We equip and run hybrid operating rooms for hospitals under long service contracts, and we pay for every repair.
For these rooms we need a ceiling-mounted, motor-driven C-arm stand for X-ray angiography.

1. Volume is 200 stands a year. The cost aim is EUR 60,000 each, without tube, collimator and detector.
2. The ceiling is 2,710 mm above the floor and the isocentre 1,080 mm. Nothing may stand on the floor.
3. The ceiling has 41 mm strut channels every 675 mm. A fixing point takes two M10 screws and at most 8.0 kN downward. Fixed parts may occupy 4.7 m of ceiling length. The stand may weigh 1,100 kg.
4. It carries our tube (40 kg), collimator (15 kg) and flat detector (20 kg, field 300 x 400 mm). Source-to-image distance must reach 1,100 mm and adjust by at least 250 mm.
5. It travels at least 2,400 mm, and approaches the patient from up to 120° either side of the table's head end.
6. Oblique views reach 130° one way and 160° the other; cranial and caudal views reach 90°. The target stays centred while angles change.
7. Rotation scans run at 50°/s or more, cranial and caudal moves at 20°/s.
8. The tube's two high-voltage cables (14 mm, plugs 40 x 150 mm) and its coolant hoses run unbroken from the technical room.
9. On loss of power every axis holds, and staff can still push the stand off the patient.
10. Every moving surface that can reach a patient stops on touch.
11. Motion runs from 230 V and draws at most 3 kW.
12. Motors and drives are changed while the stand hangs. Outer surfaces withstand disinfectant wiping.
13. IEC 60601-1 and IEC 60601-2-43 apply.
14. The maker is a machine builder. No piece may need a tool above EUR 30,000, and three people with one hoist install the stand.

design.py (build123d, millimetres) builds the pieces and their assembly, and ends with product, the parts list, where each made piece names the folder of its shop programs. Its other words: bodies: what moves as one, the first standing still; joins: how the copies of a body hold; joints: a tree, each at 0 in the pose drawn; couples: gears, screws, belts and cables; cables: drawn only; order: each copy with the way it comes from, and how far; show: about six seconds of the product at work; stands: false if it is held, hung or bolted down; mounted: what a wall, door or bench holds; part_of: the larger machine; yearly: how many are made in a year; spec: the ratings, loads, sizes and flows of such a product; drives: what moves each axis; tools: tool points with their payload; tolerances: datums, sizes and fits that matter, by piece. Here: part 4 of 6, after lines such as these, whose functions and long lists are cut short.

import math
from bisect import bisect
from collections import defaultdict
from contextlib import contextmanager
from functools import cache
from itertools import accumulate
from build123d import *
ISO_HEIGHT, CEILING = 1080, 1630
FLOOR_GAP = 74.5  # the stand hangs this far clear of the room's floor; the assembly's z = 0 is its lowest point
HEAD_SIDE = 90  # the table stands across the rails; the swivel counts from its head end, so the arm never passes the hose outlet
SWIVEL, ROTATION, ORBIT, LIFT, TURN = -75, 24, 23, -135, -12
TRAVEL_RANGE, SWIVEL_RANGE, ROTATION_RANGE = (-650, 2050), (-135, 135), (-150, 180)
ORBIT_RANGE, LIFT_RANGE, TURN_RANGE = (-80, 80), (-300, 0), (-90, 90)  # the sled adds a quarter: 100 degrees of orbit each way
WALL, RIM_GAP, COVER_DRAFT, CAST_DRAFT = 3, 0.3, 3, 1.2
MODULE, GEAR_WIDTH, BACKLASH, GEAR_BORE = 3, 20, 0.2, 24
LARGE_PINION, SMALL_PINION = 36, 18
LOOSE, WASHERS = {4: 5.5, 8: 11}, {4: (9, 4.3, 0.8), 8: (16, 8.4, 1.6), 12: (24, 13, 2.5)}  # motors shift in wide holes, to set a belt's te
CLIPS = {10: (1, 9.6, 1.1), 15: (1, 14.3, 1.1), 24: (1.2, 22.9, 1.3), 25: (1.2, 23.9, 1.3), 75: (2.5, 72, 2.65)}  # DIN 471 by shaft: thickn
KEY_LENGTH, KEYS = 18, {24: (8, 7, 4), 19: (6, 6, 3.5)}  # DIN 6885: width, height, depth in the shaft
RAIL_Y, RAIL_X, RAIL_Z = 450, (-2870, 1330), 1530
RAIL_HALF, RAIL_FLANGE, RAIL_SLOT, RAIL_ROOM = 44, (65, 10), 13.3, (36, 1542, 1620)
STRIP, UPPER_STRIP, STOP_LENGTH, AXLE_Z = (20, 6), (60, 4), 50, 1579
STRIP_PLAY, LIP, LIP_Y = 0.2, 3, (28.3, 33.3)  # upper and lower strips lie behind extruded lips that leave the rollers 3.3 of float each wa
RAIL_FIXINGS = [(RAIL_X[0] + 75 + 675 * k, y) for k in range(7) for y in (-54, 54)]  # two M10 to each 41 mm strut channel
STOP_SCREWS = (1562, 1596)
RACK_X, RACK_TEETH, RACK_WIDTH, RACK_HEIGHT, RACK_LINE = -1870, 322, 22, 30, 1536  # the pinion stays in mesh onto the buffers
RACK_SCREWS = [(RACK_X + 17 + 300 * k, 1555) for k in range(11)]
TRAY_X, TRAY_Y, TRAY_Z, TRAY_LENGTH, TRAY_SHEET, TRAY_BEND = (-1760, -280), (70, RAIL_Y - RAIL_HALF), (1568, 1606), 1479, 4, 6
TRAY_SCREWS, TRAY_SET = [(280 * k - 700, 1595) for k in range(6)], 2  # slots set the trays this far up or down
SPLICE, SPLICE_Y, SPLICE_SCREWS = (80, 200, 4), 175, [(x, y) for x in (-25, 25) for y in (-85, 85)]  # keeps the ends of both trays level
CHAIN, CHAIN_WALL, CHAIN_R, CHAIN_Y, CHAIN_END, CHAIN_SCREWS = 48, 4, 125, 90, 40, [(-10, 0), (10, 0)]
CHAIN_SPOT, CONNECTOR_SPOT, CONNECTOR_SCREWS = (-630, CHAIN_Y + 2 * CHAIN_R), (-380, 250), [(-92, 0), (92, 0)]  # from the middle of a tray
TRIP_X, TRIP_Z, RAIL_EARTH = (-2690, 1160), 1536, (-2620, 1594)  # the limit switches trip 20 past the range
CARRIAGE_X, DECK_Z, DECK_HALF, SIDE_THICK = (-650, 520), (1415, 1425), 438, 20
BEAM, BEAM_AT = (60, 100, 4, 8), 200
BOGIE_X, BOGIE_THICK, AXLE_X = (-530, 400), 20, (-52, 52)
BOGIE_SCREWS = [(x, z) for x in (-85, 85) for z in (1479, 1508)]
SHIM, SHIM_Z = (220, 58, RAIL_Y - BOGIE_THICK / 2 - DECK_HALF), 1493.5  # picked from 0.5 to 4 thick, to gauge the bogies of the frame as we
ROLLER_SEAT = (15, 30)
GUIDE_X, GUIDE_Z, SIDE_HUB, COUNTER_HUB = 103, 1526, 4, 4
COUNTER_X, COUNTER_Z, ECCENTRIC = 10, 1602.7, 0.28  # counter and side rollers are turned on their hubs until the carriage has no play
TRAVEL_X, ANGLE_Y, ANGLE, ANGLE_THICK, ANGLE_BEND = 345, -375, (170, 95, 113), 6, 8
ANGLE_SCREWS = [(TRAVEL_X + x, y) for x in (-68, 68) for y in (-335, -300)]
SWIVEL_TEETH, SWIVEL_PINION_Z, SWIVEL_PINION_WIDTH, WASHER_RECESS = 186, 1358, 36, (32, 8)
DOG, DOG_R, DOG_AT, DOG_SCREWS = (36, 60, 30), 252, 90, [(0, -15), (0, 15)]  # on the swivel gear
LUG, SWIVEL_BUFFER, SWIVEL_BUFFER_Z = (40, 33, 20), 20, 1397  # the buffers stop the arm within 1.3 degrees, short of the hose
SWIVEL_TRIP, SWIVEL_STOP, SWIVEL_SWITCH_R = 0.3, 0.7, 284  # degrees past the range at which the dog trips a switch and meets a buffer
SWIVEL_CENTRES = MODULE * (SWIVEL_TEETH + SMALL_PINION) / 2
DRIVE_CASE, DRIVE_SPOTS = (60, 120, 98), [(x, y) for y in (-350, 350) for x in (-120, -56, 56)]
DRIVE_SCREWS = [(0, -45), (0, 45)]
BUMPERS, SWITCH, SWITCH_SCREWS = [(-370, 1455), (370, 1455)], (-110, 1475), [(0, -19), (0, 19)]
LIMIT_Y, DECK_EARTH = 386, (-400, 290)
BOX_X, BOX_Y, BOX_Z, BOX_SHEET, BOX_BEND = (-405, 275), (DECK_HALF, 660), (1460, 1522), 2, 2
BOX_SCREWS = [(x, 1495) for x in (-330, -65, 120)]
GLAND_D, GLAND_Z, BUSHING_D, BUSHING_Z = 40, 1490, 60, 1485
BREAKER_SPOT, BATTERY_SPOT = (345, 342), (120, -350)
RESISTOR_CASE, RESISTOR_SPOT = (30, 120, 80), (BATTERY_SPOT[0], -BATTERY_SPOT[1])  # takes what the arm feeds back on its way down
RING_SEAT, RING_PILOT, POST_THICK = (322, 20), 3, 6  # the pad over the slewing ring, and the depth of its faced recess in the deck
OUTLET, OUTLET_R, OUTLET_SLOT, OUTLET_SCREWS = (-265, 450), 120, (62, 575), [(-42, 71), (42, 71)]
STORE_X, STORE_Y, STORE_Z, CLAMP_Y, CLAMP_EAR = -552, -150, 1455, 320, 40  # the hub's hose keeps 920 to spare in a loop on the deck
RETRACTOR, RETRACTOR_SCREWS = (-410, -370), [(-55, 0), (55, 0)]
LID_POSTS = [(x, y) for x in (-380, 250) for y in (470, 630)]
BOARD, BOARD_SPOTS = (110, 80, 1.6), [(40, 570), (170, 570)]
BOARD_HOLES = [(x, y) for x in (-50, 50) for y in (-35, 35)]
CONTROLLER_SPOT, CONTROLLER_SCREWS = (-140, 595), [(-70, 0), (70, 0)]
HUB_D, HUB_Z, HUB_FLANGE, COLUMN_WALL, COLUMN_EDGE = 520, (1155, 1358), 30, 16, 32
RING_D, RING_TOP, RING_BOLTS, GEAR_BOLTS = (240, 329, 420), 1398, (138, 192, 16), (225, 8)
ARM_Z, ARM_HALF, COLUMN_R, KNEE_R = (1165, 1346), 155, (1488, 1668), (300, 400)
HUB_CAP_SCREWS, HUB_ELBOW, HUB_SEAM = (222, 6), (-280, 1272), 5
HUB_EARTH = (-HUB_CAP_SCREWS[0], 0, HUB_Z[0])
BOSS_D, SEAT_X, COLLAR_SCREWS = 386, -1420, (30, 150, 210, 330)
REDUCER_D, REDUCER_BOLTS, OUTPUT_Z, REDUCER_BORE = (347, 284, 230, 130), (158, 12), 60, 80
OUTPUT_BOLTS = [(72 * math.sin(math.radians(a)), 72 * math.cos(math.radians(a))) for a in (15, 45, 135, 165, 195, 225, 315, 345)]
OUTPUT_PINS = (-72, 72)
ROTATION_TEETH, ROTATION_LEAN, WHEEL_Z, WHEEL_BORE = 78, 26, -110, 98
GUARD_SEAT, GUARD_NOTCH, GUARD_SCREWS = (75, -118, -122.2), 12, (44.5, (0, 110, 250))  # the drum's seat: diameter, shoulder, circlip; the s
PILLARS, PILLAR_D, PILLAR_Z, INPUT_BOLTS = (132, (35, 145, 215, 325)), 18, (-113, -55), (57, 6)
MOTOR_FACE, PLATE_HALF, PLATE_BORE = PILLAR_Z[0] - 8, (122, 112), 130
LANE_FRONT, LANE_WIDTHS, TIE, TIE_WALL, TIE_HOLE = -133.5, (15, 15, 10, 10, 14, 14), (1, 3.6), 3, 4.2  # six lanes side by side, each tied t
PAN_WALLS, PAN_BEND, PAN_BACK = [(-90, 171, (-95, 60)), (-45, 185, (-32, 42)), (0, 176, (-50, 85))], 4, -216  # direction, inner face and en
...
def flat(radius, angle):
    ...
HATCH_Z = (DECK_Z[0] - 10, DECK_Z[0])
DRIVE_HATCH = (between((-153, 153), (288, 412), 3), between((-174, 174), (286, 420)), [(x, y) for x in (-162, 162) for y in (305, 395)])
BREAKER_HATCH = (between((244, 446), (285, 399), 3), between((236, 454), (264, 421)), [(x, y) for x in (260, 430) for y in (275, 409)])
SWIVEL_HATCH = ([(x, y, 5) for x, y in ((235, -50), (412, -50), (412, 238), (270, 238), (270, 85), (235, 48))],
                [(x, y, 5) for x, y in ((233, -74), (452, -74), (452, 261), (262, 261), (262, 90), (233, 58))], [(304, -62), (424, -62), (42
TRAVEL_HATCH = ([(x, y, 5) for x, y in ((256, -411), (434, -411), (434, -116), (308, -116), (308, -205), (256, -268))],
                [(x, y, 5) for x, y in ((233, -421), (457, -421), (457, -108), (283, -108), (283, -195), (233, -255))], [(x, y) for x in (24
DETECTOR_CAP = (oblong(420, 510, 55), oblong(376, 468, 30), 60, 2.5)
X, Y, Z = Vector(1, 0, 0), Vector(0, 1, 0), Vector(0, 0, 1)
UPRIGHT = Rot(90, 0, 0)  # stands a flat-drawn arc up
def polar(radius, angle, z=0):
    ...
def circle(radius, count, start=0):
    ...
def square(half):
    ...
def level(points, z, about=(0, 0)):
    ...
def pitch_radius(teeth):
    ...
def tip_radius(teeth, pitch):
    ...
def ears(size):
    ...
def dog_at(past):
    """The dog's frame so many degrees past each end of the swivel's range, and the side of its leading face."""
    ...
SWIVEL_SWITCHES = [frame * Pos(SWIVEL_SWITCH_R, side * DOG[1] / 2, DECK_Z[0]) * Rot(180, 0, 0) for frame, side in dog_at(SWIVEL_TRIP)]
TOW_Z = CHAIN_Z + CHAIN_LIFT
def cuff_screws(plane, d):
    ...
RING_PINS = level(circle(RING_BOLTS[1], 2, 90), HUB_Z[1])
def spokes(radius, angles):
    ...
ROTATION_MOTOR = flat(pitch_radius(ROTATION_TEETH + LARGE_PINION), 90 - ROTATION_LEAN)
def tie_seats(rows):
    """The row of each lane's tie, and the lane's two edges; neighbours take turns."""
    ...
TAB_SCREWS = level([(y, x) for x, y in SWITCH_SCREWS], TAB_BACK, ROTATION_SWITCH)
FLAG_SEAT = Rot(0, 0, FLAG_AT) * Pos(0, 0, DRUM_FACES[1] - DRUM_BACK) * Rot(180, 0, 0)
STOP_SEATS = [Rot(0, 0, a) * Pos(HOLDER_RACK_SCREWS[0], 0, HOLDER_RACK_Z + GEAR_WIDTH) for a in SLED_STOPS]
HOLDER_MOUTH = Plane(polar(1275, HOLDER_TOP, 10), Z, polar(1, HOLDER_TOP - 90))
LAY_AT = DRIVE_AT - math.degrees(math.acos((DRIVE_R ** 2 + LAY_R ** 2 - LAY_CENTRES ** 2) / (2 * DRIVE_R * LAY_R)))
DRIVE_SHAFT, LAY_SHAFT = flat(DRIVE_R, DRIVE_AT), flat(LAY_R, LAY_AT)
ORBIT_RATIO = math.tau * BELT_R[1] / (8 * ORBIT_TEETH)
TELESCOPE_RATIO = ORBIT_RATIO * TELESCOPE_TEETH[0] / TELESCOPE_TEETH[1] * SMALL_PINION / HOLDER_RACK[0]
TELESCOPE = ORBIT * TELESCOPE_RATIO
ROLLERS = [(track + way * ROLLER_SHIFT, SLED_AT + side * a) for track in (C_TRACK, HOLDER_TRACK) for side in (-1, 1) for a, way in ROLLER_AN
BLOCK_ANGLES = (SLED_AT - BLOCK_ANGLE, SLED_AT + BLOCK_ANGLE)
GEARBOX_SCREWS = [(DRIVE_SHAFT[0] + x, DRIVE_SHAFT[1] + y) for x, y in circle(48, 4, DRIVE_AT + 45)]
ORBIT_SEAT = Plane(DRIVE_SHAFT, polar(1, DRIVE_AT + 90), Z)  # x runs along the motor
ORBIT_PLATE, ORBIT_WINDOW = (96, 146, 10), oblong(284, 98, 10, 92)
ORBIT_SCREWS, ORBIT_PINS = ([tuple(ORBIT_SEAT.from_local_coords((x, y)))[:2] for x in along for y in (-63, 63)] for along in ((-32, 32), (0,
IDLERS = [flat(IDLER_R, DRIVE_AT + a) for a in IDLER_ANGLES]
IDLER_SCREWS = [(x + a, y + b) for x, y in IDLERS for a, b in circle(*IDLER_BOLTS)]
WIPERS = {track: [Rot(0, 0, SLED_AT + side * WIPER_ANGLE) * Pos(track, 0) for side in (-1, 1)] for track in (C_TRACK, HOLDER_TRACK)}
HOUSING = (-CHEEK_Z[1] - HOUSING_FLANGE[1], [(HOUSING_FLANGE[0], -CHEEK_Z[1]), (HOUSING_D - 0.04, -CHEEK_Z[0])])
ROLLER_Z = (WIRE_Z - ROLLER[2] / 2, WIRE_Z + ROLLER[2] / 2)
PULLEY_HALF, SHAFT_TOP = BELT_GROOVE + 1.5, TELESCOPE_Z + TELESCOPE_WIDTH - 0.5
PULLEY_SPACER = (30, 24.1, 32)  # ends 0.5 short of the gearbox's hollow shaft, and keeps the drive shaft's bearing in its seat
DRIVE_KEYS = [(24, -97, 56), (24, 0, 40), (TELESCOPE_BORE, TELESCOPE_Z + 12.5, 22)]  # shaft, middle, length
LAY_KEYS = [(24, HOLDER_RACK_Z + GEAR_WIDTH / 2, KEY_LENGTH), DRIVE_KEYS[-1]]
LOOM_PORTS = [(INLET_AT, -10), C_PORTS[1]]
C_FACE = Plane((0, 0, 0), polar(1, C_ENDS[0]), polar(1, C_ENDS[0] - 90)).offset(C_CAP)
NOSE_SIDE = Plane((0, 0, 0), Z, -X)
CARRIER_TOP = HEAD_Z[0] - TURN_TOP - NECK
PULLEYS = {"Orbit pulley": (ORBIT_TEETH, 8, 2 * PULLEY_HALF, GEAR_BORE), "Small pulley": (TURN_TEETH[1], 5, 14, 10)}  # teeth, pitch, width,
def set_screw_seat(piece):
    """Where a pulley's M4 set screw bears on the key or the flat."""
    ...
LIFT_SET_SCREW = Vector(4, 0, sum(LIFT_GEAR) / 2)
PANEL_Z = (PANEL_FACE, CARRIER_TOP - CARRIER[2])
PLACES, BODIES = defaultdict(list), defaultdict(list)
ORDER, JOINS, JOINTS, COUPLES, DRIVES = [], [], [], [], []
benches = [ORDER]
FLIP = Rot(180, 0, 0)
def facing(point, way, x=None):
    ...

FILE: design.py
class Link:
    """A body that moves as one, with the frame in which its sizes are given."""

    def __init__(self, name, frame):
        self.name, self.frame = name, frame

    def within(self, place):
        return Link(self.name, self.frame * place)

    def point(self, point):
        return [round(v, 3) for v in (self.frame * Pos(Vector(point))).position]

    def way(self, way):
        return [round(v, 6) for v in (self.frame * Pos(Vector(way))).position - self.frame.position]

    def has(self, piece, *places):
        names = []
        for place in places or [Location()]:
            PLACES[piece].append(self.frame * place)
            names.append(f"{piece}-{len(PLACES[piece])}")
        BODIES[self.name] += names
        return names

    def step(self, names, way=None, travel=80, **more):
        benches[-1].append({"put": names, **({"from": self.way(way), "travel": travel} if way else {}), **more})
        return names

    def put(self, piece, places=(), way=None, travel=80, **more):
        return self.step(self.has(piece, *places), way, travel, **more)

    def screw(self, piece, points, way):
        return self.put(piece, [facing(p, way) for p in points], way, 5 + int(piece.rpartition("x")[2]))

    def bolt(self, size, length, points, way):
        """Cap screws on washers."""
        self.put(f"Washer M{size}", [facing(p, way) for p in points], way, 10)
        return self.screw(f"Screw M{size}x{length}", [p + way * WASHERS[size][2] for p in points], way)

    def swung(self, angle):
        return {"at": self.point((0, 0, 0)), "axis": self.way(Z), "angle": angle}

    def axis(self, name, body, way, pose, limits=None, kind="hinge", place=Location()):
        """A joint on this link; gives the link that it moves."""
        seat = self.within(place)
        JOINTS.append({"name": name, "type": kind, "on": self.name, "moves": body, "at": seat.point((0, 0, 0)), "axis": seat.way(way),
                       **({"range": [round(v - pose, 2) for v in limits]} if limits else {})})
        return Link(body, seat.frame * (Pos(way * pose) if kind == "slide" else Location((0, 0, 0), tuple(way), pose)))

    def spindle(self, name, place, phase=0, way=Z):
        return self.axis(name, name, way, phase, place=place)


@contextmanager
def group(name):
    benches[-1].append({"group": name, "steps": []})
    benches.append(benches[-1][-1]["steps"])
    yield ["@" + name]
    benches.pop()


def join(kind, names, others):
    """Joins each of names to the one other copy, or pair by pair."""
    JOINS.extend([a, b, kind] for a, b in zip(names, others * len(names) if len(others) == 1 else others))


def couple(follows, drive, first, second, **more):
    COUPLES.append({"follows": follows, "drive": drive, "between": first + second, **more})


def drive(joint, unit, rated, peak, speed, **more):
    DRIVES.append({"joint": joint, "by": unit, "rated": rated, "peak": peak, "speed": speed, "brake": True, **more})


def fit_key(link, shaft, bore, z, length):
    width, height, _ = KEYS[bore]
    join("press", link.put(f"Key {width}x{height}x{length}", [Pos(0, 0, z)], X, 8), shaft)


def fit_pulley(shaft, piece, z, way=Z, travel=80):
    pulley = shaft.put(piece, [Pos(0, 0, z)], way, travel)
    shaft.put("Set screw M4x5", [facing(set_screw_seat(piece) + (5, 0, z), X)], X, round(tip_radius(*PULLEYS[piece][:2])))
    return pulley


def fit_grommet(link, place, wall, piece="Loom grommet"):
    """It grips the loom where that passes a wall."""
    join("press", link.within(place).put(piece, way=-Z, travel=25), wall)


def mesh_phase(angle, ring_teeth, teeth, inside):
    """How far a pinion at that angle of a curved rack is turned, so that its teeth lie in the gaps."""
    passed = angle * ring_teeth / 360 % 1 * 360 / teeth
    return angle + 180 / teeth + (-passed if inside else 180 + passed)


rails = Link("rails", Pos(0, 0, ISO_HEIGHT - FLOOR_GAP) * Rot(0, 0, -90))
carriage = rails.axis("travel", "carriage", -X, 0, TRAVEL_RANGE, "slide")
column = carriage.axis("swivel", "column", Z, SWIVEL, SWIVEL_RANGE, place=Rot(0, 0, HEAD_SIDE))
holder = column.axis("rotation", "holder", X, ROTATION, ROTATION_RANGE).within(UPRIGHT)
sled = holder.axis("telescope", "sled", Z, TELESCOPE, [v * TELESCOPE_RATIO for v in ORBIT_RANGE])
arc = sled.axis("orbit", "C", Z, ORBIT, ORBIT_RANGE)
c_arm = arc.within(UPRIGHT.inverse())
slide = c_arm.axis("lift", "slide", Z, LIFT, LIFT_RANGE, "slide")
detector = slide.axis("detector turn", "detector", Z, TURN, TURN_RANGE)
shutter = c_arm.axis("collimator turn", "collimator", Z, TURN, TURN_RANGE)
REDUCER = facing((SEAT_X, 0, 0), X, Y)
TRAVEL_MOTOR = facing((TRAVEL_X, ANGLE_Y + ANGLE_THICK, RACK_LINE - pitch_radius(LARGE_PINION)), -Y, Z)
SWIVEL_MOTOR = facing((SWIVEL_CENTRES, 0, HATCH_Z[1]), -Z, Y)
ROTATION_DRIVE = REDUCER * Pos(*ROTATION_MOTOR, MOTOR_FACE) * Rot(0, 0, 180)
ROTATION_SHAFT = WHEEL_Z + GEAR_WIDTH - MOTOR_FACE
LOOM_DRUM = UPRIGHT.inverse() * REDUCER * Rot(0, 0, DRUM_AT)
ORBIT_MOTOR = facing((*DRIVE_SHAFT, -CHEEK_Z[1]), -Z, ORBIT_SEAT.x_dir)
LIFT_MOTOR = facing((SCREW_X, LIFT_CENTRES, SHELF_STEP[1]), -Z, X)
HEAD_FACE, MOUNT_FACE = Pos(0, 0, HEAD_Z[0]) * FLIP, Pos(0, 0, MOUNT_Z[1])
HUB_MOUTH = facing((HUB_ELBOW[0], ARM_HALF, HUB_ELBOW[1]), Y, -Z)
HOLDER_ELBOW = HOLDER_MOUTH.offset(HOLDER_CAP).location


def hang_rails():
    """Each rail takes its strips on the bench."""
    room, floor, roof = RAIL_ROOM
    both, wall = [], TRAY_Y[1]
    for piece, y in (("Drive rail", -RAIL_Y), ("Rail", RAIL_Y)):
        with group(piece.lower()) as unit:
            both += rails.put(piece, [Pos(0, y)])
            rails.put("Track strip", [Pos(0, y + side * (room - STRIP[0] / 2 - STRIP_PLAY), floor) for side in (-1, 1)], X, 4300)
            rails.put("Upper strip", [Pos(0, y, roof - UPPER_STRIP[1])], X, 4300)
        rails.step(unit, -Z)
    fixings = rails.screw("Ceiling screw M10x35", [p for y in (-RAIL_Y, RAIL_Y) for p in level(RAIL_FIXINGS, CEILING - RAIL_FLANGE[1], (0, y))], -Z)
    tray = rails.within(Pos(TRAY_X[1], 0))
    with group("chain tray") as unit:
        tray.put("Chain tray")
        for piece, spot, screws, length in (("Chain bracket", CHAIN_SPOT, CHAIN_SCREWS, 8), ("Connector box", CONNECTOR_SPOT, CONNECTOR_SCREWS, 10)):
            tray.put(piece, [Pos(*spot, TRAY_Z[0] + TRAY_SHEET)], Z)
            tray.screw(f"Button screw M5x{length}", level(screws, TRAY_Z[0], spot), -Z)
    rails.step(unit, -Y)
    rails.put("Chain tray", [Pos(TRAY_X[0], 0)], -Y)
    rails.screw("Screw M6x12", [(middle + x, wall - TRAY_SHEET, z) for middle in TRAY_X for x, z in TRAY_SCREWS], -Y)
    splice = rails.within(Pos(sum(TRAY_X) / 2, SPLICE_Y, TRAY_Z[0]))
    splice.put("Tray splice", way=-Z)
    splice.screw("Sunk screw M4x8", level(SPLICE_SCREWS, TRAY_SHEET), Z)
    rails.screw("Screw M6x12", [(x, wall, TRIP_Z) for x in TRIP_X], -Y)  # their heads pass the inductive limit switches at 5; on site, shims set that to 3
    for side in (-1, 1):
        rails.put("Earth stud", [facing((RAIL_EARTH[0], side * wall, RAIL_EARTH[1]), -Y * side)], -Y * side)
    return both + fixings

def weld_frame():
    middle = DECK_Z[1] + BEAM[1] / 2
    deck = carriage.put("Deck")
    for piece, places in (("Ring seat", [Pos(0, 0, DECK_Z[1])]), ("Cross beam", [Pos(x, 0, middle) for x in (-BEAM_AT, BEAM_AT)]),
                          ("Ring beam", [Pos(0, y, middle) * Rot(0, 0, 90) for y in (-BEAM_AT, BEAM_AT)]),
                          ("End beam", [Pos(CARRIAGE_X[1] - BEAM[0] / 2, 0, middle), Pos(CARRIAGE_X[0] + BEAM[0] / 2, 0, middle) * Rot(0, 0, 180)]),
                          ("Side plate", [Pos(0, y) * UPRIGHT for y in (SIDE_THICK - DECK_HALF, DECK_HALF)])):
        join("weld", carriage.put(piece, places, Z, 120), deck)  # MAG fillets
    for side in (1, 2):
        join("weld", [f"{piece}-{n}" for piece in ("Cross beam", "End beam") for n in (1, 2)], [f"Side plate-{side}"])
        join("weld", ["Ring beam-1", "Ring beam-2"], [f"Cross beam-{side}"])
    join("weld", carriage.put("Chain post", [Pos(-BEAM_AT, CHAIN_Y - CHAIN / 2) * UPRIGHT], Z), ["Cross beam-1"])
    for frame, side in dog_at(SWIVEL_STOP):
        lug = carriage.within(frame * Pos(DOG_R, side * (DOG[1] / 2 + SWIVEL_BUFFER + LUG[2] / 2)))
        join("weld", lug.put("Stop lug", [Pos(0, 0, DECK_Z[0]) * UPRIGHT], -Z), deck)
        lug.put("Swivel buffer", [facing((0, -side * LUG[2] / 2, SWIVEL_BUFFER_Z), -Y * side)], -Y * side, 20)
    for seat in map(carriage.within, SWIVEL_SWITCHES):
        seat.put("Limit switch", way=Z)
        seat.screw("Screw M4x12", level(SWITCH_SCREWS, 4), Z)
    for k, side in ((1, 1), (2, -1)):
        end = carriage.within(facing((CARRIAGE_X[side > 0], 0), Z, X * side))
        join("crimp", end.put("Rivet nut", [facing((0, y, z), -X) for y, z in BUMPERS], X), [f"End beam-{k}"])
        end.put("Buffer", [facing((1.5, y, z), X) for y, z in BUMPERS], X)
        top = end.within(facing((-BEAM[0] / 2, side * LIMIT_Y, DECK_Z[1] + BEAM[1]), Z, Y))
        top.put("Limit switch", way=Z)
        top.screw("Screw M4x12", level(SWITCH_SCREWS, 4), Z)
        end.put("Gap sensor", [facing((0, *SWITCH), X, Y)], X)  # watches for another carriage on the rails
        end.screw("Screw M4x12", [(4, SWITCH[0], SWITCH[1] + z) for _, z in SWITCH_SCREWS], X)


def fit_bogies():
    for k, (x, side) in enumerate((x, side) for x in BOGIE_X for side in (-1, 1)):
        seat = carriage.within(Pos(x, side * RAIL_Y) * UPRIGHT)
        with group(f"bogie {k + 1}") as bogie:
            plate = seat.put("Bogie plate")
            axles = seat.put("Bogie axle", [Pos(a, AXLE_Z) for a in AXLE_X], Z)
            join("press", axles, plate)
            for way in (Z, -Z):
                join("press", seat.put("Bogie roller", [facing(Vector(a, AXLE_Z) + way * ROLLER_SEAT[0], way) for a in AXLE_X], way), axles)
                join("snap", seat.put("Circlip 25", [facing(Vector(a, AXLE_Z) + way * (ROLLER_SEAT[1] + 0.05), way) for a in AXLE_X], way), axles)
                seat.put("Counter roller", [facing(Vector(way.Z * COUNTER_X, COUNTER_Z) + way * BOGIE_THICK / 2, way, Y)], way)
            if side < 0:  # only the drive rail guides, with a roller set against each side of its slot; the other may hang 2 out of parallel
                seat.put("Side roller", [facing((end * GUIDE_X, GUIDE_Z, 0), Y, Z * end) for end in (-1, 1)], Y)
        seat.put("Bogie shim", [Pos(0, 0, side * (BOGIE_THICK + SHIM[2]) / 2)], -Z * side)
        carriage.step(bogie, Y * side)
        seat.screw("Screw M12x35", level(BOGIE_SCREWS, -side * BOGIE_THICK / 2), -Z * side)


def fit_hatch(link, unit, sizes, *first):
    """A hatch with its load goes up into its window; first are the moves that free it on the way down."""
    link.step(unit, path=[link.way(move) for move in (*first, Z * -160)])
    link.bolt(8, 20, level(sizes[2], HATCH_Z[0]), -Z)


def fit_travel_drive():
    gaps = (TRAVEL_X - RACK_X) / math.pi / MODULE - 0.5
    shaft = carriage.spindle("travel pinion", TRAVEL_MOTOR, gaps % 1 * 360 / LARGE_PINION)
    with group("travel drive") as unit:
        carriage.put("Motor angle")
        motor = carriage.step(carriage.has("Travel gearmotor", TRAVEL_MOTOR) + shaft.has("Travel output"), Y)
        carriage.within(TRAVEL_MOTOR).screw("Screw M6x16", level(square(22), ANGLE_THICK), Z)
        pinion = shaft.put("Pinion", [Pos(0, 0, 16)], Z)
        shaft.put("End washer", [Pos(0, 0, 16 + GEAR_WIDTH)], Z)
        shaft.screw("Button screw M10x20", [(0, 0, 18.5 + GEAR_WIDTH)], Z)
        carriage.put("Travel hatch", way=-Z)
        carriage.screw("Screw M8x16", level(ANGLE_SCREWS, HATCH_Z[1] + ANGLE_THICK), Z)
    fit_hatch(carriage, unit, TRAVEL_HATCH, Y * 8)
    drive("travel", motor, 1000, 1600, 250)  # 1.27 N m x 50 x 0.87 on a radius of 54; the peak is held to what the key bears
    return pinion


def fit_swivel_drive():
    turn, floor = HEAD_SIDE + SWIVEL, WASHER_RECESS[1]
    shaft = carriage.spindle("swivel pinion", Pos(SWIVEL_CENTRES, 0, SWIVEL_PINION_Z), turn + mesh_phase(-turn, SWIVEL_TEETH, SMALL_PINION, False))
    with group("swivel drive") as unit:
        carriage.put("Swivel hatch")
        motor = carriage.step(carriage.has("Swivel gearmotor", SWIVEL_MOTOR) + shaft.has("Swivel output", Pos(0, 0, HATCH_Z[1] - SWIVEL_PINION_Z) * FLIP), Z)
        carriage.within(SWIVEL_MOTOR).bolt(8, 20, level(ears(90), -10), -Z)
        pinion = shaft.put("Swivel pinion", way=-Z)
        shaft.put("End washer", [facing((0, 0, floor), -Z)], -Z)
        shaft.screw("Button screw M10x20", [(0, 0, floor - 2.5)], -Z)
    fit_hatch(carriage, unit, SWIVEL_HATCH, Z * -22, X * 55)
    drive("swivel", motor, 600, 900, 10)  # 1.27 N m x 100 x 186 / 18 x 0.8 = 1050; spline and teeth also bear the brake's 1310
    return pinion


def fit_drive_hatches():
    top, units = HATCH_Z[1], list(zip(["Power supply", *["Servo drive"] * 5, "Release battery", "Braking resistor"], [*DRIVE_SPOTS, BATTERY_SPOT, RESISTOR_SPOT]))
    for side, turn in ((-1, 180), (1, 0)):
        bay = carriage.within(Rot(0, 0, turn))
        with group(f"drive hatch {len(PLACES['Drive hatch']) + 1}") as unit:
            bay.put("Drive hatch")
            for piece, spot in units:
                if spot[1] * side > 0:
                    carriage.put(piece, [Pos(*spot, top)], Z)
                    carriage.screw("Button screw M5x20", level(DRIVE_SCREWS, HATCH_Z[0], spot), -Z)
        fit_hatch(bay, unit, DRIVE_HATCH)
    with group("breaker hatch") as unit:
        carriage.put("Breaker hatch")
        carriage.put("Breaker box", [Pos(*BREAKER_SPOT, top)], Z)
        carriage.screw("Screw M5x12", level(CONNECTOR_SCREWS, top + 3, BREAKER_SPOT), Z)
    fit_hatch(carriage, unit, BREAKER_HATCH)


def fit_electrics():
    tow = carriage.within(facing((-BEAM_AT, CHAIN_Y - CHAIN / 2, TOW_Z), Y, X))
    tow.put("Chain bracket", way=Z)
    tow.screw("Button screw M5x10", level(CHAIN_SCREWS, -POST_THICK), -Z)
    carriage.put("Earth stud", [Pos(*DECK_EARTH, DECK_Z[1])], Z)
    carriage.put("Hose clamp", [Pos(STORE_X, CLAMP_Y, DECK_Z[1])], Z)
    carriage.put("Hose retractor", [Pos(*RETRACTOR, DECK_Z[1])], Z)
    carriage.screw("Screw M5x12", level([(STORE_X + CLAMP_EAR, CLAMP_Y)], DECK_Z[1] + 3) + level(RETRACTOR_SCREWS, DECK_Z[1] + 3, RETRACTOR), Z)
    join("press", carriage.put("Hose bushing", [facing((OUTLET[0], DECK_HALF - SIDE_THICK, BUSHING_Z), Y)], -Y, 30), ["Side plate-2"])
    floor = BOX_Z[0] + BOX_SHEET
    feet = [p for spot in BOARD_SPOTS for p in level(BOARD_HOLES, BOX_Z[0], spot)]
    with group("cable box") as unit:
        box = carriage.put("Cable box")
        join("press", carriage.put("Standoff", [Pos(p) for p in feet], -Z), box)
        join("press", carriage.put("Clinch nut", [Pos(p) for p in level(OUTLET_SCREWS, floor, OUTLET)], Z), box)
    carriage.step(unit, Y)
    carriage.screw("Screw M6x12", [(x, BOX_Y[0] + BOX_SHEET, z) for x, z in BOX_SCREWS], Y)
    join("press", carriage.put("Grommet", [facing((0, DECK_HALF - SIDE_THICK, GLAND_Z), Y)], -Y, 30), ["Side plate-2"])
    carriage.put("Brake board", [Pos(*spot, BOX_Z[0] + 8) for spot in BOARD_SPOTS], Z)
    carriage.screw("Screw M3x6", [p + Z * (8 + BOARD[2]) for p in feet], Z)
    carriage.put("Motion controller", [Pos(*CONTROLLER_SPOT, floor)], Z)
    carriage.screw("Button screw M5x12", level(CONTROLLER_SCREWS, BOX_Z[0], CONTROLLER_SPOT), -Z)
    carriage.put("Lid spacer", [Pos(p) for p in level(LID_POSTS, floor)], Z)
    carriage.screw("Button screw M5x12", level(LID_POSTS, BOX_Z[0]), -Z)
    carriage.put("Box lid", [Pos(0, 0, BOX_Z[1])], Z)
    carriage.screw("Button screw M5x12", level(LID_POSTS, BOX_Z[1] + BOX_SHEET), Z)


def build_column():
    foot = column.within(REDUCER)
    tube = column.spindle("reducer input", REDUCER)
    shaft = column.spindle("rotation motor", ROTATION_DRIVE, mesh_phase(90 - ROTATION_LEAN, ROTATION_TEETH, LARGE_PINION, False) - 180)
    casting = column.put("Column")
    fit_grommet(column, HUB_MOUTH * FLIP, casting)
    column.put("Earth stud", [facing(HUB_EARTH, -Z)], -Z)
    with group("slewing ring") as unit:
        rings = column.step(carriage.has("Slewing ring inner") + column.has("Slewing ring outer"))
        join("press", column.put("Dowel 10x24", [Pos(p - Z * 13) for p in RING_PINS], -Z), rings[1:])
    column.step(unit, Z)
    column.screw("Screw M12x60", level(circle(*RING_BOLTS[1:], 11.25), RING_TOP), Z)
    wheel = column.put("Swivel gear", [Pos(0, 0, HUB_Z[1])], Z)
    column.screw("Screw M8x35", level(circle(*GEAR_BOLTS, 22.5), HUB_Z[1] + GEAR_WIDTH), Z)
    dog = column.within(Rot(0, 0, DOG_AT) * Pos(DOG_R, 0, HUB_Z[1] + GEAR_WIDTH))
    dog.put("Swivel dog", way=Z)
    dog.screw("Sunk screw M10x45", level(DOG_SCREWS, DOG[2]), Z)
    with group("reducer") as unit:  # it stands by its output's back on an anvil that reaches up through the input's bore; both dowels go in at one stroke
        reducer = foot.step(holder.has("Reducer output", UPRIGHT.inverse() * REDUCER) + foot.has("Reducer case") + tube.has("Reducer input"))
        join("press", holder.put("Dowel 10x24", [facing((SEAT_X + OUTPUT_Z - 13, 0, z), X) for z in OUTPUT_PINS], X), reducer[:1])
    foot.step(unit, Z, 120)
    foot.screw("Screw M12x50", level(circle(*REDUCER_BOLTS, 15), 30), Z)
    for angle in COLLAR_SCREWS:
        foot.put("Spacer 15", [facing(polar(REDUCER_D[0] / 2, angle, 15), polar(1, angle))], polar(1, angle), 12)
    hatch = [foot.way(move) for move in (Z * -40, (-12, 20, 0), Z * -250)]
    large = tube.put("Rotation wheel", [Pos(0, 0, WHEEL_Z)], path=hatch)
    tube.screw("Screw M6x30", level(circle(*INPUT_BOLTS), WHEEL_Z), -Z)
    foot.put("Motor pillar", [Pos(*p) for p in spokes(*PILLARS)], -Z, 250)
    with group("motor plate") as unit:
        plate = foot.put("Motor plate", [Pos(0, 0, PILLAR_Z[0])])
        join("press", foot.put("Dowel 6x10", [Pos(*p, PILLAR_Z[0] - 10) for p in PAN_PINS], -Z, 15), plate)
    foot.step(unit, path=hatch)
    foot.screw("Sunk screw M8x80", level(spokes(*PILLARS), MOTOR_FACE), -Z)
    foot.put("Loom pan", path=[foot.way(move) for move in (Z * -2.3, (-45, 95, 0), Z * -250)])
    foot.screw("Button screw M5x10", level(PAN_SCREWS, MOTOR_FACE - TIE_WALL), -Z)
    with group("rotation drive") as unit:
        motor = column.step(column.has("Rotation gearmotor", ROTATION_DRIVE) + shaft.has("Rotation output"))
        small = shaft.put("Pinion", [Pos(0, 0, ROTATION_SHAFT - GEAR_WIDTH)], Z)
        join("snap", shaft.put("Circlip 24", [Pos(0, 0, ROTATION_SHAFT + 0.05)], Z), motor[1:])
    foot.step(unit, turn=column.within(ROTATION_DRIVE).swung(65), path=[foot.way(move) for move in (Z * -40, X * -20, Z * -250)])  # it passes the hatch upright, and is swung level
    column.within(ROTATION_DRIVE).bolt(8, 20, level(ears(100), -10), -Z)
    with group("loom roof") as unit:
        roof = foot.put("Loom roof")
        join("press", foot.put("Dowel 6x10", [Pos(*p, MOTOR_FACE - TIE_WALL) for p in ROOF_PINS], Z, 15), roof)
        join("press", foot.put("Clinch nut M4", [Pos(p + Z * TIE_WALL) for p in TAB_SCREWS], Z, 10), roof)
        tab = foot.within(facing((*ROTATION_SWITCH, TAB_BACK), -Z, Y))
        tab.put("Limit switch", way=Z)
        tab.screw("Screw M4x10", level(SWITCH_SCREWS, 4), Z)
    foot.step(unit, -Z, 250)
    foot.screw("Button screw M5x10", level(ROOF_SCREWS, MOTOR_FACE - TIE_WALL), -Z)
    holder.within(LOOM_DRUM).put("Guard tube", way=Z, travel=210)
    holder.within(LOOM_DRUM).screw("Sunk screw M3x8", level(spokes(*GUARD_SCREWS), OUTPUT_Z), Z)
    couple("reducer input", "rotation", reducer[2:], reducer[:1], ratio=-34.86, unit=True)
    couple("rotation motor", "reducer input", small, large, ratio=-ROTATION_TEETH / LARGE_PINION)
    drive("rotation", motor, 1350, 3300, 60)  # 4.77 N m x 5 x 78 / 36 x 34.86 x 0.75; a scan runs the motor at 3780 rpm
    return wheel


def hang_carriage():
    """Carriage and column are finished on the floor, lifted, and run into the rails; the rack is then set to the pinion."""
    with group("carriage") as unit:
        weld_frame()
        fit_bogies()
        fit_electrics()
        with group("column") as arm:
            large = build_column()
        column.step(arm, -Z, 100)
        carriage.screw("Screw M12x50", level(circle(RING_BOLTS[0], RING_BOLTS[2]), DECK_Z[1] + RING_SEAT[1]), Z)
        pinion = fit_travel_drive()
        small = fit_swivel_drive()
        fit_drive_hatches()
    carriage.step(unit, X, 2100)
    for x, way in zip(RAIL_X, (X, -X)):
        for y in (-RAIL_Y, RAIL_Y):
            end = rails.within(facing(Vector(x, y) + way * STOP_LENGTH / 2, Z, way))
            with group(f"end stop {len(PLACES['End stop']) + 1}") as stop:
                end.put("End stop")
                end.put("Buffer", [facing((STOP_LENGTH / 2, 0, AXLE_Z), X)], X)
            end.step(stop, -X, 100)
            for side in (-1, 1):
                end.screw("Screw M10x25", [(0, side * RAIL_HALF, z) for z in STOP_SCREWS], Y * side)
    rack = rails.put("Travel rack", [Pos(0, RAIL_HALF - RAIL_Y)], Y, 30)
    rails.screw("Screw M6x30", [(x, RAIL_HALF - RAIL_Y + RACK_WIDTH, z) for x, z in RACK_SCREWS], Y)
    couple("travel pinion", "travel", pinion, rack, ratio=-math.degrees(1 / pitch_radius(LARGE_PINION)))
    couple("swivel pinion", "swivel", small, large, ratio=-SWIVEL_TEETH / SMALL_PINION)


def hang_holder():
    with group("holder") as unit:
        casting = holder.put("Holder")
        holder.put("Earth stud", [facing(polar(*HOLDER_EARTH), polar(-1, HOLDER_EARTH[1]))], polar(-1, HOLDER_EARTH[1]), 200)
        for piece in ("Holder inner wire", "Holder outer wire"):
            join("press", holder.put(piece, [Pos(0, 0, z) for z in (-WIRE_Z, WIRE_Z)], Z, 300, turn=holder.swung(HOLDER_TOP - HOLDER_WIRES[1] - 2)), casting)
        rack = holder.put("Holder rack", [Pos(0, 0, HOLDER_RACK_Z)], -Z)
        holder.screw("Screw M6x30", [polar(HOLDER_RACK_SCREWS[0], a, HOLDER_RACK_Z) for a in HOLDER_RACK_SCREWS[1]], -Z)
    holder.step(unit, X, 100)
    holder.bolt(12, 55, [Vector(SEAT_X + OUTPUT_Z + FLANGE_THICK, y, z) for z, y in OUTPUT_BOLTS], X)
    holder.put("Cable duct", way=polar(-1, sum(DUCT_ANGLES) / 2))
    for angle in DUCT_SCREWS:
        holder.screw("Button screw M5x10", [polar(HOLDER_R[0] - DUCT[3], angle)], polar(-1, angle))
    return rack


BLOCK_ENDS = [flat(BLOCK_R + r, a) for a in BLOCK_ANGLES for r in BLOCK_SCREWS]


def fit_bearing(link, shaft, size, place, way, seat, journal):
    rings = shaft.step(Link(link.name, shaft.frame).has(f"Bearing {size} outer", place) + shaft.has(f"Bearing {size} inner", place), way)
    join("press", rings, seat + journal)


def fit_cheek(piece, way):
    """A cheek with its rollers, each pressed on by its inner ring behind a circlip, and its wipers."""
    places = [facing(polar(r, a), way, polar(way.Z, a)) for r, a in ROLLERS]
    plate = sled.put(piece, [Pos(way * CHEEK_Z[0])])
    sled.put("Offset bush", [p * Pos(0, BUSH_OFFSET) for p in places], way)
    sled.put("Stud shim", [p * Pos(0, 0, CHEEK_Z[0] - STUD_SHIM[2]) for p in places], -way)
    studs = sled.put("Roller stud", places, -way)
    sled.put("Nut", [p * Pos(0, 0, CHEEK_Z[1] + 4) for p in places], way)
    join("press", sled.put("Track roller", [p * Pos(0, 0, WIRE_Z) for p in places], -way), studs)
    join("snap", sled.put("Circlip 15", [p * Pos(0, 0, ROLLER_Z[0] - 0.05) * FLIP for p in places], -way), studs)
    for name, seats in zip(("C wiper", "Holder wiper"), WIPERS.values()):
        feet = [seat * facing(way * CHEEK_Z[0], -way, X) for seat in seats]
        sled.put(name, feet, -way)
        sled.screw("Screw M4x20", [(foot * Pos(*p, WIPER_SEAT)).position for foot in feet for p in WIPER_SCREWS], -way)
    return plate


def fit_end_gear(link, shaft, piece):
    """A keyed gear outside the left cheek; its screw also draws the shaft home in the bearing."""
    link.put("Gear spacer", [Pos(0, 0, CHEEK_Z[0] + 12)], Z)
    fit_key(link, shaft, *DRIVE_KEYS[-1])
    gear = link.put(piece, [Pos(0, 0, TELESCOPE_Z)], Z)
    link.put("Gear washer", [Pos(0, 0, TELESCOPE_Z + TELESCOPE_WIDTH)], Z)
    link.screw("Button screw M6x16", [(0, 0, TELESCOPE_Z + TELESCOPE_WIDTH + 2)], Z)
    return gear


def build_sled(main, second):
    """The sled is closed on the bench, all but its lay shaft."""
    right = fit_cheek("Right cheek", -Z)
    join("press", sled.put(f"Dowel {STOP_PIN_D}x45", [Pos(polar(*pin, -CHEEK_Z[1])) for pin in STOP_PINS], Z), right)
    for angle in BLOCK_ANGLES:
        seat = sled.within(Pos(polar(BLOCK_R, angle)) * Rot(0, 0, angle))
        with group(f"sled block {len(PLACES['Sled block']) + 1}") as unit:
            block = seat.put("Sled block")
            for way in (Z, -Z):
                join("press", seat.put("Dowel 10x24", [facing(way * (CHEEK_Z[0] - 13), way)], way), block)
        sled.step(unit, Z)
    sled.screw("Screw M10x40", level(BLOCK_ENDS, -CHEEK_Z[1]), -Z)
    back = -CHEEK_Z[1] - ORBIT_PLATE[2]
    join("press", sled.put("Dowel 10x24", [Pos(p) for p in level(ORBIT_PINS, back)], -Z), right)
    with group("orbit drive") as unit:
        sled.put("Orbit plate", [ORBIT_SEAT.offset(back).location])
        motor = sled.step(sled.has("Orbit gearmotor", ORBIT_MOTOR) + main.has("Orbit output"), Z)
        sled.screw("Screw M8x25", level(GEARBOX_SCREWS, back), -Z)
    sled.step(unit, -Z, 120)
    sled.screw("Screw M8x25", level(ORBIT_SCREWS, back), -Z)
    with group("drive shaft") as unit:
        shaft = main.put("Drive shaft")
        fit_key(main, shaft, *DRIVE_KEYS[1])
        pulley = fit_pulley(main, "Orbit pulley", -PULLEY_HALF, -Z, 180)
        join("press", pulley, shaft)
        main.put("Pulley spacer", [Pos(0, 0, -PULLEY_HALF - PULLEY_SPACER[2])], -Z, 180)
        fit_key(main, shaft, *DRIVE_KEYS[0])
    sled.step(unit, Z, 280)
    with group("left cheek") as unit:
        left = fit_cheek("Left cheek", Z)
        for link, journal in ((main, shaft), (second, ["Lay shaft-1"])):
            fit_bearing(sled, link, 6004, Pos(0, 0, CHEEK_Z[0]), -Z, left, journal)
        studs = sled.put("Idler stud", [Pos(*p) for p in IDLERS], -Z)
        sled.screw("Sunk screw M8x30", level(IDLER_SCREWS, CHEEK_Z[1]), Z)
        join("press", sled.put("Belt idler", [Pos(*p, -IDLER_HALF) for p in IDLERS], -Z), studs)
        join("snap", sled.put("Circlip 25", [facing((*p, -IDLER_HALF - 0.05), -Z) for p in IDLERS], -Z), studs)
    sled.step(unit, Z, 220)
    sled.screw("Screw M10x40", level(BLOCK_ENDS, CHEEK_Z[1]), Z)
    drive("orbit", motor, 1400, 2800, 20)  # 2.39 N m x 50 x 20.5 x 0.75, less the sled's fifth; 25 degrees a second with the sled
    return pulley, fit_end_gear(main, shaft, "Telescope pinion")


def build_c():
    """Each wire is led along its channel, and rolled home into its groove from one end."""
    profile = arc.put("C profile")
    (start, end), short = C_ENDS, C_SHORT_WIRE
    for piece, at, out in (("C inner wire", start, start + short - end - 2), ("C inner end wire", end - short, short + 2),
                           ("C outer wire", start + short, end - start - short + 2), ("C outer end wire", start, -short - 2)):
        join("press", arc.put(piece, [Pos(0, 0, z) * Rot(0, 0, at) for z in (-WIRE_Z, WIRE_Z)], Z, 300, turn=arc.swung(out)), profile)
    for angle, z in LOOM_PORTS:
        fit_grommet(arc, facing(polar(C_R[0] - 1.25, angle, z), polar(1, angle)), profile, "Plug grommet")


def fit_lay_shaft(second, driver, rack):
    """It slides into mesh from the right; gears alone tie the sled to the orbit motor's brake."""
    with group("lay shaft") as unit:
        shaft = second.put("Lay shaft")
        fit_key(second, shaft, *LAY_KEYS[0])
        pinion = second.put("Small pinion", [Pos(0, 0, HOLDER_RACK_Z)], -Z)
        join("press", pinion, shaft)
        fit_bearing(sled, second, 6004, FLIP * Pos(0, 0, CHEEK_Z[0]), -Z, ["Bearing housing-1"], shaft)
        sled.put("Bearing housing", [Pos(*LAY_SHAFT)], -Z)
    sled.step(unit, -Z, 340)
    sled.screw("Screw M5x20", level(circle(*HOUSING_BOLTS), HOUSING[0], LAY_SHAFT), -Z)
    couple("telescope shaft", "orbit shaft", fit_end_gear(second, shaft, "Telescope wheel"), driver, ratio=-TELESCOPE_TEETH[0] / TELESCOPE_TEETH[1])
    couple("telescope", "telescope shaft", rack, pinion, ratio=-SMALL_PINION / HOLDER_RACK[0])


def fit_orbit_belts(pulley):
    """Two belts side by side, each anchored at the detector's end and drawn up at the tube's, with 14 to spare; either one holds the C alone."""
    ends = [arc.within(facing((0, 0, 0), Z * way, polar(1, end))) for end, way in zip(C_ENDS, (1, -1))]
    for end in ends:
        face = end.within(facing((0, 0, 0), -Y, X))
        face.put("C cap", way=Z)
        face.screw("Sunk screw M5x20", level(C_CAP_SCREWS, C_CAP), Z)
    for z in BELT_Z:
        band, loop = arc.step(arc.has("Orbit belt", Pos(0, 0, z)) + sled.has("Orbit belt loop", Rot(0, 0, DRIVE_AT) * Pos(0, 0, z)), in_place="threaded")
        for end, across, piece, screw in zip(ends, (z, -z), ("Belt anchor", "Belt clamp"), ("Screw M6x16", "Screw M6x35")):
            join("clamp", end.put(piece, [Pos(0, 0, across)], X, 30), [band])
            end.screw(screw, [(BELT_SCREW_R, -C_CAP, across)], -Y)
    couple("orbit shaft", "orbit", pulley, [band], belt=loop, ratio=ORBIT_RATIO)

def hang_arcs(holder_rack):
    phase = mesh_phase(LAY_AT + TELESCOPE, HOLDER_RACK[0], SMALL_PINION, True) - TELESCOPE
    toward = math.degrees(math.atan2(DRIVE_SHAFT[1] - LAY_SHAFT[1], DRIVE_SHAFT[0] - LAY_SHAFT[0]))
    main = sled.spindle("orbit shaft", Pos(*DRIVE_SHAFT), phase + mesh_phase(toward - phase, *TELESCOPE_TEETH[::-1], False))
    second = sled.spindle("telescope shaft", Pos(*LAY_SHAFT), phase)
    with group("sled") as unit:
        pulley, driver = build_sled(main, second)
    sled.step(unit, Z, 500, turn=sled.swung(-68))
    holder.put("Sled stop", STOP_SEATS, -Z)
    holder.screw("Screw M8x60", [(seat * Pos(*p, -SLED_STOP[2])).position for seat in STOP_SEATS for p in SLED_STOP_SCREWS], -Z)
    fit_lay_shaft(second, driver, holder_rack)
    with group("C") as unit:
        build_c()
    arc.step(unit, Z, 500, turn=arc.swung(92))
    fit_orbit_belts(pulley)
    up = HOLDER_MOUTH.z_dir
    with group("holder cap") as unit:
        fit_grommet(holder, HOLDER_ELBOW * FLIP, holder.put("Holder cap", [HOLDER_MOUTH.location]))
    holder.step(unit, up)
    holder.screw("Button screw M5x20", [polar(r, HOLDER_TOP, z) + up * HOLDER_CAP for r, z in HOLDER_CAP_SCREWS], up)


def fit_turntable(joint, base, table, up=Z):
    """A crossed-roller ring, its turntable, gearmotor and belt, on a plate's face."""
    place = Pos(*TURN_MOTOR, 40) * Rot(0, 0, 90)
    shaft = base.spindle(joint + " motor", place, way=up)
    base.step(base.has("Turn ring outer") + table.has("Turn ring inner"), Z)
    post, *others = level(circle(*TURN_BOLTS[0]), TURN_RING)
    base.screw("Screw M5x35", others, Z)
    base.put("Stop sleeve", [Pos(post)], Z, 20)
    base.screw("Screw M5x50", [post + Z * STOP_SLEEVE[2]], Z)
    with group(joint + " table") as unit:
        large = table.put("Turntable")
        for angle, z in TURN_PINS:
            join("press", table.put("Dowel 6x35", [facing(polar(TURN_PIN_R, angle, z), polar(1, angle))], polar(1, angle), 25), large)
    table.step(unit, Z)
    table.screw("Screw M5x30", level(circle(*TURN_BOLTS[1]), TURN_HEADS), Z)
    motor = base.step(base.has("Turn gearmotor", place) + shaft.has("Turn output"), Z)
    base.bolt(4, 12, level(TURN_SCREWS, TURN_FOOT, TURN_MOTOR), Z)
    small = fit_pulley(shaft, "Small pulley", 2)
    band = base.put("Turn belt", [Pos(0, 0, 44)], in_place="wound")
    couple(joint + " motor", joint, small, large, belt=band[0], ratio=TURN_TEETH[0] / TURN_TEETH[1])
    drive(joint, motor, 12, 18, 15)  # 0.095 N m x 50 x 80 / 16 x 0.65 = 15, held to what the belt bears


def fit_saddle(piece, place, bolts, pins):
    inward = polar(-1, pins[0][0])
    for pin, (angle, z) in zip(("Dowel 10x24", "Diamond pin"), pins):
        join("press", arc.put(pin, [facing(polar(C_R[0] + 12, angle, z), inward, Z)], inward), ["C profile-1"])
    arc.put(piece, [place], inward)
    for angle, z in bolts:
        arc.put("Sunk screw M8x30", [facing(polar(C_R[0] - SADDLE, angle, z), polar(-1, angle))], path=[arc.way(polar(-35, angle)), arc.way(Z * 3 * z)])


def fit_tube():
    fit_saddle("Tube cradle", UPRIGHT.inverse(), CRADLE_BOLTS, CRADLE_PINS)
    with group("source") as unit:
        c_arm.put("Mounting plate")
        c_arm.put("Earth stud", [facing((*MOUNT_EARTH, MOUNT_Z[0]), -Z)], -Z)
        fit_turntable("collimator turn", c_arm.within(MOUNT_FACE), shutter.within(MOUNT_FACE))
        c_arm.put("X-ray tube", way=-Z)
        c_arm.screw("Screw M8x30", level(TUBE_SCREWS, MOUNT_Z[1]), Z)
        c_arm.put("Lead cone", way=Z, travel=100)
        c_arm.screw("Screw M3x8", level(circle(*CONE_SCREWS), CONE[0][1] + CONE_WALL), Z)
    c_arm.step(unit, Z, 220)
    c_arm.screw("Screw M6x30", level(MOUNT_SCREWS, MOUNT_Z[1]), Z)
    feet = [Rot(0, 0, turn) * Pos(x, HOOD_SWITCH_Y, MOUNT_Z[1]) for turn in (0, 180) for x in HOOD_SCREWS]
    c_arm.put("Hood switch", feet, Z)
    c_arm.screw("Screw M4x12", [(foot * Pos(*p, 3)).position for foot in feet for p in HOOD_SWITCH_SCREWS], Z)
    top = shutter.within(MOUNT_FACE * Pos(0, 0, TURN_TOP))
    top.put("Collimator", way=Z)
    top.screw("Screw M6x20", level(circle(*TABLE_BOLTS), 10), Z)


def build_slide():
    back = slide.within(facing((SLIDE_X[0], 0, 0), X, Y))
    spindle = slide.spindle("lift screw", Pos(SCREW_X, 0))
    rotor = slide.spindle("lift motor", Pos(SCREW_X, LIFT_CENTRES), mesh_phase(90, LIFT_TEETH, LIFT_TEETH, False) % (360 / LIFT_TEETH))
    slide.put("Head plate")
    fit_turntable("detector turn", slide.within(HEAD_FACE), detector.within(HEAD_FACE), -Z)
    back.put("Slide plate", way=-Z)
    back.screw("Sunk screw M8x30", [(y, sum(HEAD_Z) / 2, 0) for y in HEAD_SCREWS], -Z)
    with group("lift drive") as unit:
        slide.put("Motor shelf")
        support = slide.step(slide.has("Spindle support", Pos(SCREW_X, 0)) + spindle.has("Spindle support inner", Pos(0, 0, SUPPORT_Z[0])), Z)
        slide.screw("Screw M4x20", level(circle(*SUPPORT_BOLTS), SHELF_Z[1] + 10, (SCREW_X, 0)), Z)
        motor = slide.step(slide.has("Lift motor", LIFT_MOTOR) + rotor.has("Lift motor shaft", Pos(0, 0, SHELF_STEP[1]) * FLIP), Z)
        slide.within(LIFT_MOTOR).bolt(4, 16, level(square(24.75), -8), -Z)
        screw = slide.step(spindle.has("Ball screw") + c_arm.has("Ball nut", Pos(SCREW_X, 0)), Z)
        spindle.put("Lock nut", [Pos(0, 0, SUPPORT_Z[0] - 6)], -Z)
        gears = []
        for link, shaft in ((spindle, screw[:1]), (rotor, motor[1:])):  # each gear sits on a flat, over a circlip
            gears += link.put("Lift gear", [Pos(0, 0, LIFT_GEAR_Z)], -Z)
            join("snap", link.put("Circlip 10", [facing((0, 0, LIFT_GEAR_Z - 0.05), -Z, -X)], -Z), shaft)
            link.put("Set screw M4x5", [facing(LIFT_SET_SCREW + (5, 0, LIFT_GEAR_Z), X)], X, 30)
    slide.step(unit, X, 260)
    back.screw("Sunk screw M6x25", level(SHELF_SCREWS, 0), -Z)
    slide.put("Guide rail", [Pos(0, y) for y in (-GUIDE_Y, GUIDE_Y)], -X)
    back.screw("Screw M4x20", [(y, z, -9.7) for y in (-GUIDE_Y, GUIDE_Y) for z in GUIDE_SCREWS], -Z)
    join("press", support[1:], screw[:1])
    couple("lift screw", "lift", screw[:1], screw[1:], ratio=360 / 5, unit=True)
    couple("lift motor", "lift screw", gears[1:], gears[:1], ratio=-1)
    drive("lift", motor, 1000, 1500, 90)  # 1.27 N m x 0.88 on a lead of 5 = 1400; the peak is held to what the shelf bears
    return spindle, screw[:1]


def fit_lift():
    fit_saddle("Lift bracket", Location(), BRACKET_BOLTS, BRACKET_PINS)
    wall = c_arm.within(facing((BRACKET_X, 0, 0), X, Y))
    ends = wall.put("Lift wall", way=Z) + arc.put("C nose", [NOSE_SIDE.location.inverse()], C_FACE.z_dir)
    wall.screw("Sunk screw M5x16", level(WALL_SCREWS, LIFT_WALL_X - BRACKET_X), Z)
    arc.within(C_FACE.location).screw("Screw M4x16", level(NOSE_SCREWS, NOSE_SEAT), Z)
    for end, z, way in zip(ends, (LIFT_WALL_Z[0], NOSE_TOP), (-Z, Z)):
        join("glue", c_arm.put("Contact strip", [facing((LIFT_WALL_X - CONTACT_STRIP[0] / 2, 0, z), way, X)], way), [end])
    arc.put("Nut bracket", way=X)
    c_arm.screw("Screw M8x25", [(BRACKET_X + 10, 0, z) for z in NUT_EARS], X)
    for z, way in zip(NUT_Z, (-Z, Z)):
        c_arm.put("Lift buffer", [facing((sum(SLIDE_X) / 2, 0, z), way)], way, 20)
    blocks = [(y, z) for y in (-GUIDE_Y, GUIDE_Y) for z in GUIDE_BLOCKS]
    c_arm.put("Guide block", [Pos(0, y, z) for y, z in blocks], X)
    c_arm.screw("Screw M4x16", [(BRACKET_X + 8, y + a, z + b) for y, z in blocks for a, b in BLOCK_HOLES], X)
    with group("slide") as unit:
        spindle, screw = build_slide()
    slide.step(unit, -Z, 450)
    c_arm.screw("Screw M4x40", level(NUT_SCREWS, NUT_Z[1], (SCREW_X, 0)), Z)
    fit_bearing(slide, spindle, 6000, Pos(0, 0, SLIDE_Z[1]), Z, ["Top bridge-1"], screw)
    bridge = slide.put("Top bridge", way=Z)
    slide.screw("Screw M5x20", [(sum(SLIDE_X) / 2, y, SLIDE_Z[1] + BRIDGE_THICK) for y in BRIDGE_SCREWS], Z)
    join("glue", slide.put("Roof pad", [Pos(SLIDE_X[1] + ROOF_PAD[0] / 2, 0, SLIDE_Z[1] + BRIDGE_THICK)], Z), bridge)


def fit_detector():
    with group("detector top") as unit:
        detector.put("Detector carrier", [Pos(0, 0, CARRIER_TOP)])
        detector.put("Detector shell", [Pos(0, 0, SEAM_Z)], Z)
        detector.screw("Button screw M5x12", level(SHELL_SCREWS, CARRIER_TOP + WALL), Z)
        detector.put("Detector neck", way=Z)
    detector.step(unit, -Z)
    detector.screw("Sunk screw M6x50", level(circle(*TABLE_BOLTS), PANEL_Z[1]), -Z)
    join("glue", detector.put("Flat detector", way=-Z, travel=100), detector.put("Proximity band", way=-Z))
    detector.screw("Sunk screw M6x20", level(CARRIER_SCREWS, CARRIER_TOP), Z)
    detector.put("Safety edge", way=-Z)
    detector.screw("Screw M4x12", level(EDGE_SCREWS, PANEL_FACE - EDGE_FOOT), -Z)
    detector.put("Detector cap", [Pos(0, 0, CAP_RIM_Z + DETECTOR_CAP[2]) * FLIP], -Z)
    detector.screw("Sunk screw M3x8", level(CAP_SCREWS, CAP_Z), -Z)
    detector.put("Scatter grid", way=-Z)
    detector.put("Grid latch", [facing(p, -Z, X * -p.X) for p in level(GRID_LATCHES, CAP_Z)], -Z)


def fit_store():
    """The drum goes onto the guard tube with the band coiled on it; the ties, threaded loose on the bench, are drawn tight at the band's marks."""
    foot, hub = column.within(REDUCER), holder.within(LOOM_DRUM)
    drum = hub.put("Loom drum", way=-Z, travel=250)
    join("snap", hub.put("Circlip 75", [Pos(0, 0, GUARD_SEAT[2] - 0.05 - CLIPS[75][0]) * Rot(0, 0, -135)], -Z, 250), ["Guard tube-1"])
    hub.within(FLAG_SEAT).put("Rotation flag", way=Z)
    hub.within(FLAG_SEAT).screw("Screw M4x16", level(spokes(*FLAG_SCREWS), FLAG_THICK), Z)
    for width, (angle, edges), (y, _) in zip(LANE_WIDTHS, tie_seats(DRUM_TIES), tie_seats(PAN_TIES)):
        z = sum(edges) / 2
        join("tie", hub.put(f"Cable tie {width}", [Rot(0, 0, angle) * facing((DRUM_R, 0, z), Y, X)], in_place="tied"), drum)
        join("tie", foot.put(f"Cable tie {width}", [facing((PAN_WALLS[-1][1], y, z), Y, -X)], in_place="tied"), ["Loom pan-1"])


def fit_cover(link, piece, place, spots, seat, post, way, travel=200, pad=None, tabs=()):
    """A cover that is screwed onto spacers and tabs; pad is the place of its proximity electrode."""
    link.put(f"Spacer {post}", [facing(p, way) for p in level(spots, way.Z * seat)], way, 20)
    if pad is not None:
        with group(piece.lower()) as unit:
            cover = link.put(piece, [place])
            join("glue", link.put("Proximity pad", [pad * facing(way * (seat + post), -way, X)], -way, 150), cover)
        link.step(unit, way, travel)
    else:
        link.put(piece, [place], way, travel)
    link.screw("Button screw M5x12", level([*spots, *tabs], way.Z * (seat + post + WALL)), way)


def fit_cuff(link, piece, cover, plane, d, way):
    """A hose fitting takes its inserts on the bench; its other half is screwed on over the hose."""
    spots, across = cuff_screws(plane, d), plane.y_dir
    with group(f"{piece.lower()} {len(PLACES[piece]) + 1}") as unit:
        body = link.put(piece)
        join("press", link.put("Insert", [facing(p, across) for p in spots], across, 15), body)
    link.step(unit, way)
    link.put(cover, path=[link.way(across * 45), link.way(way * 150)])
    link.screw("Screw M4x12", [p + across * CUFF_LUG[2] for p in spots], across)
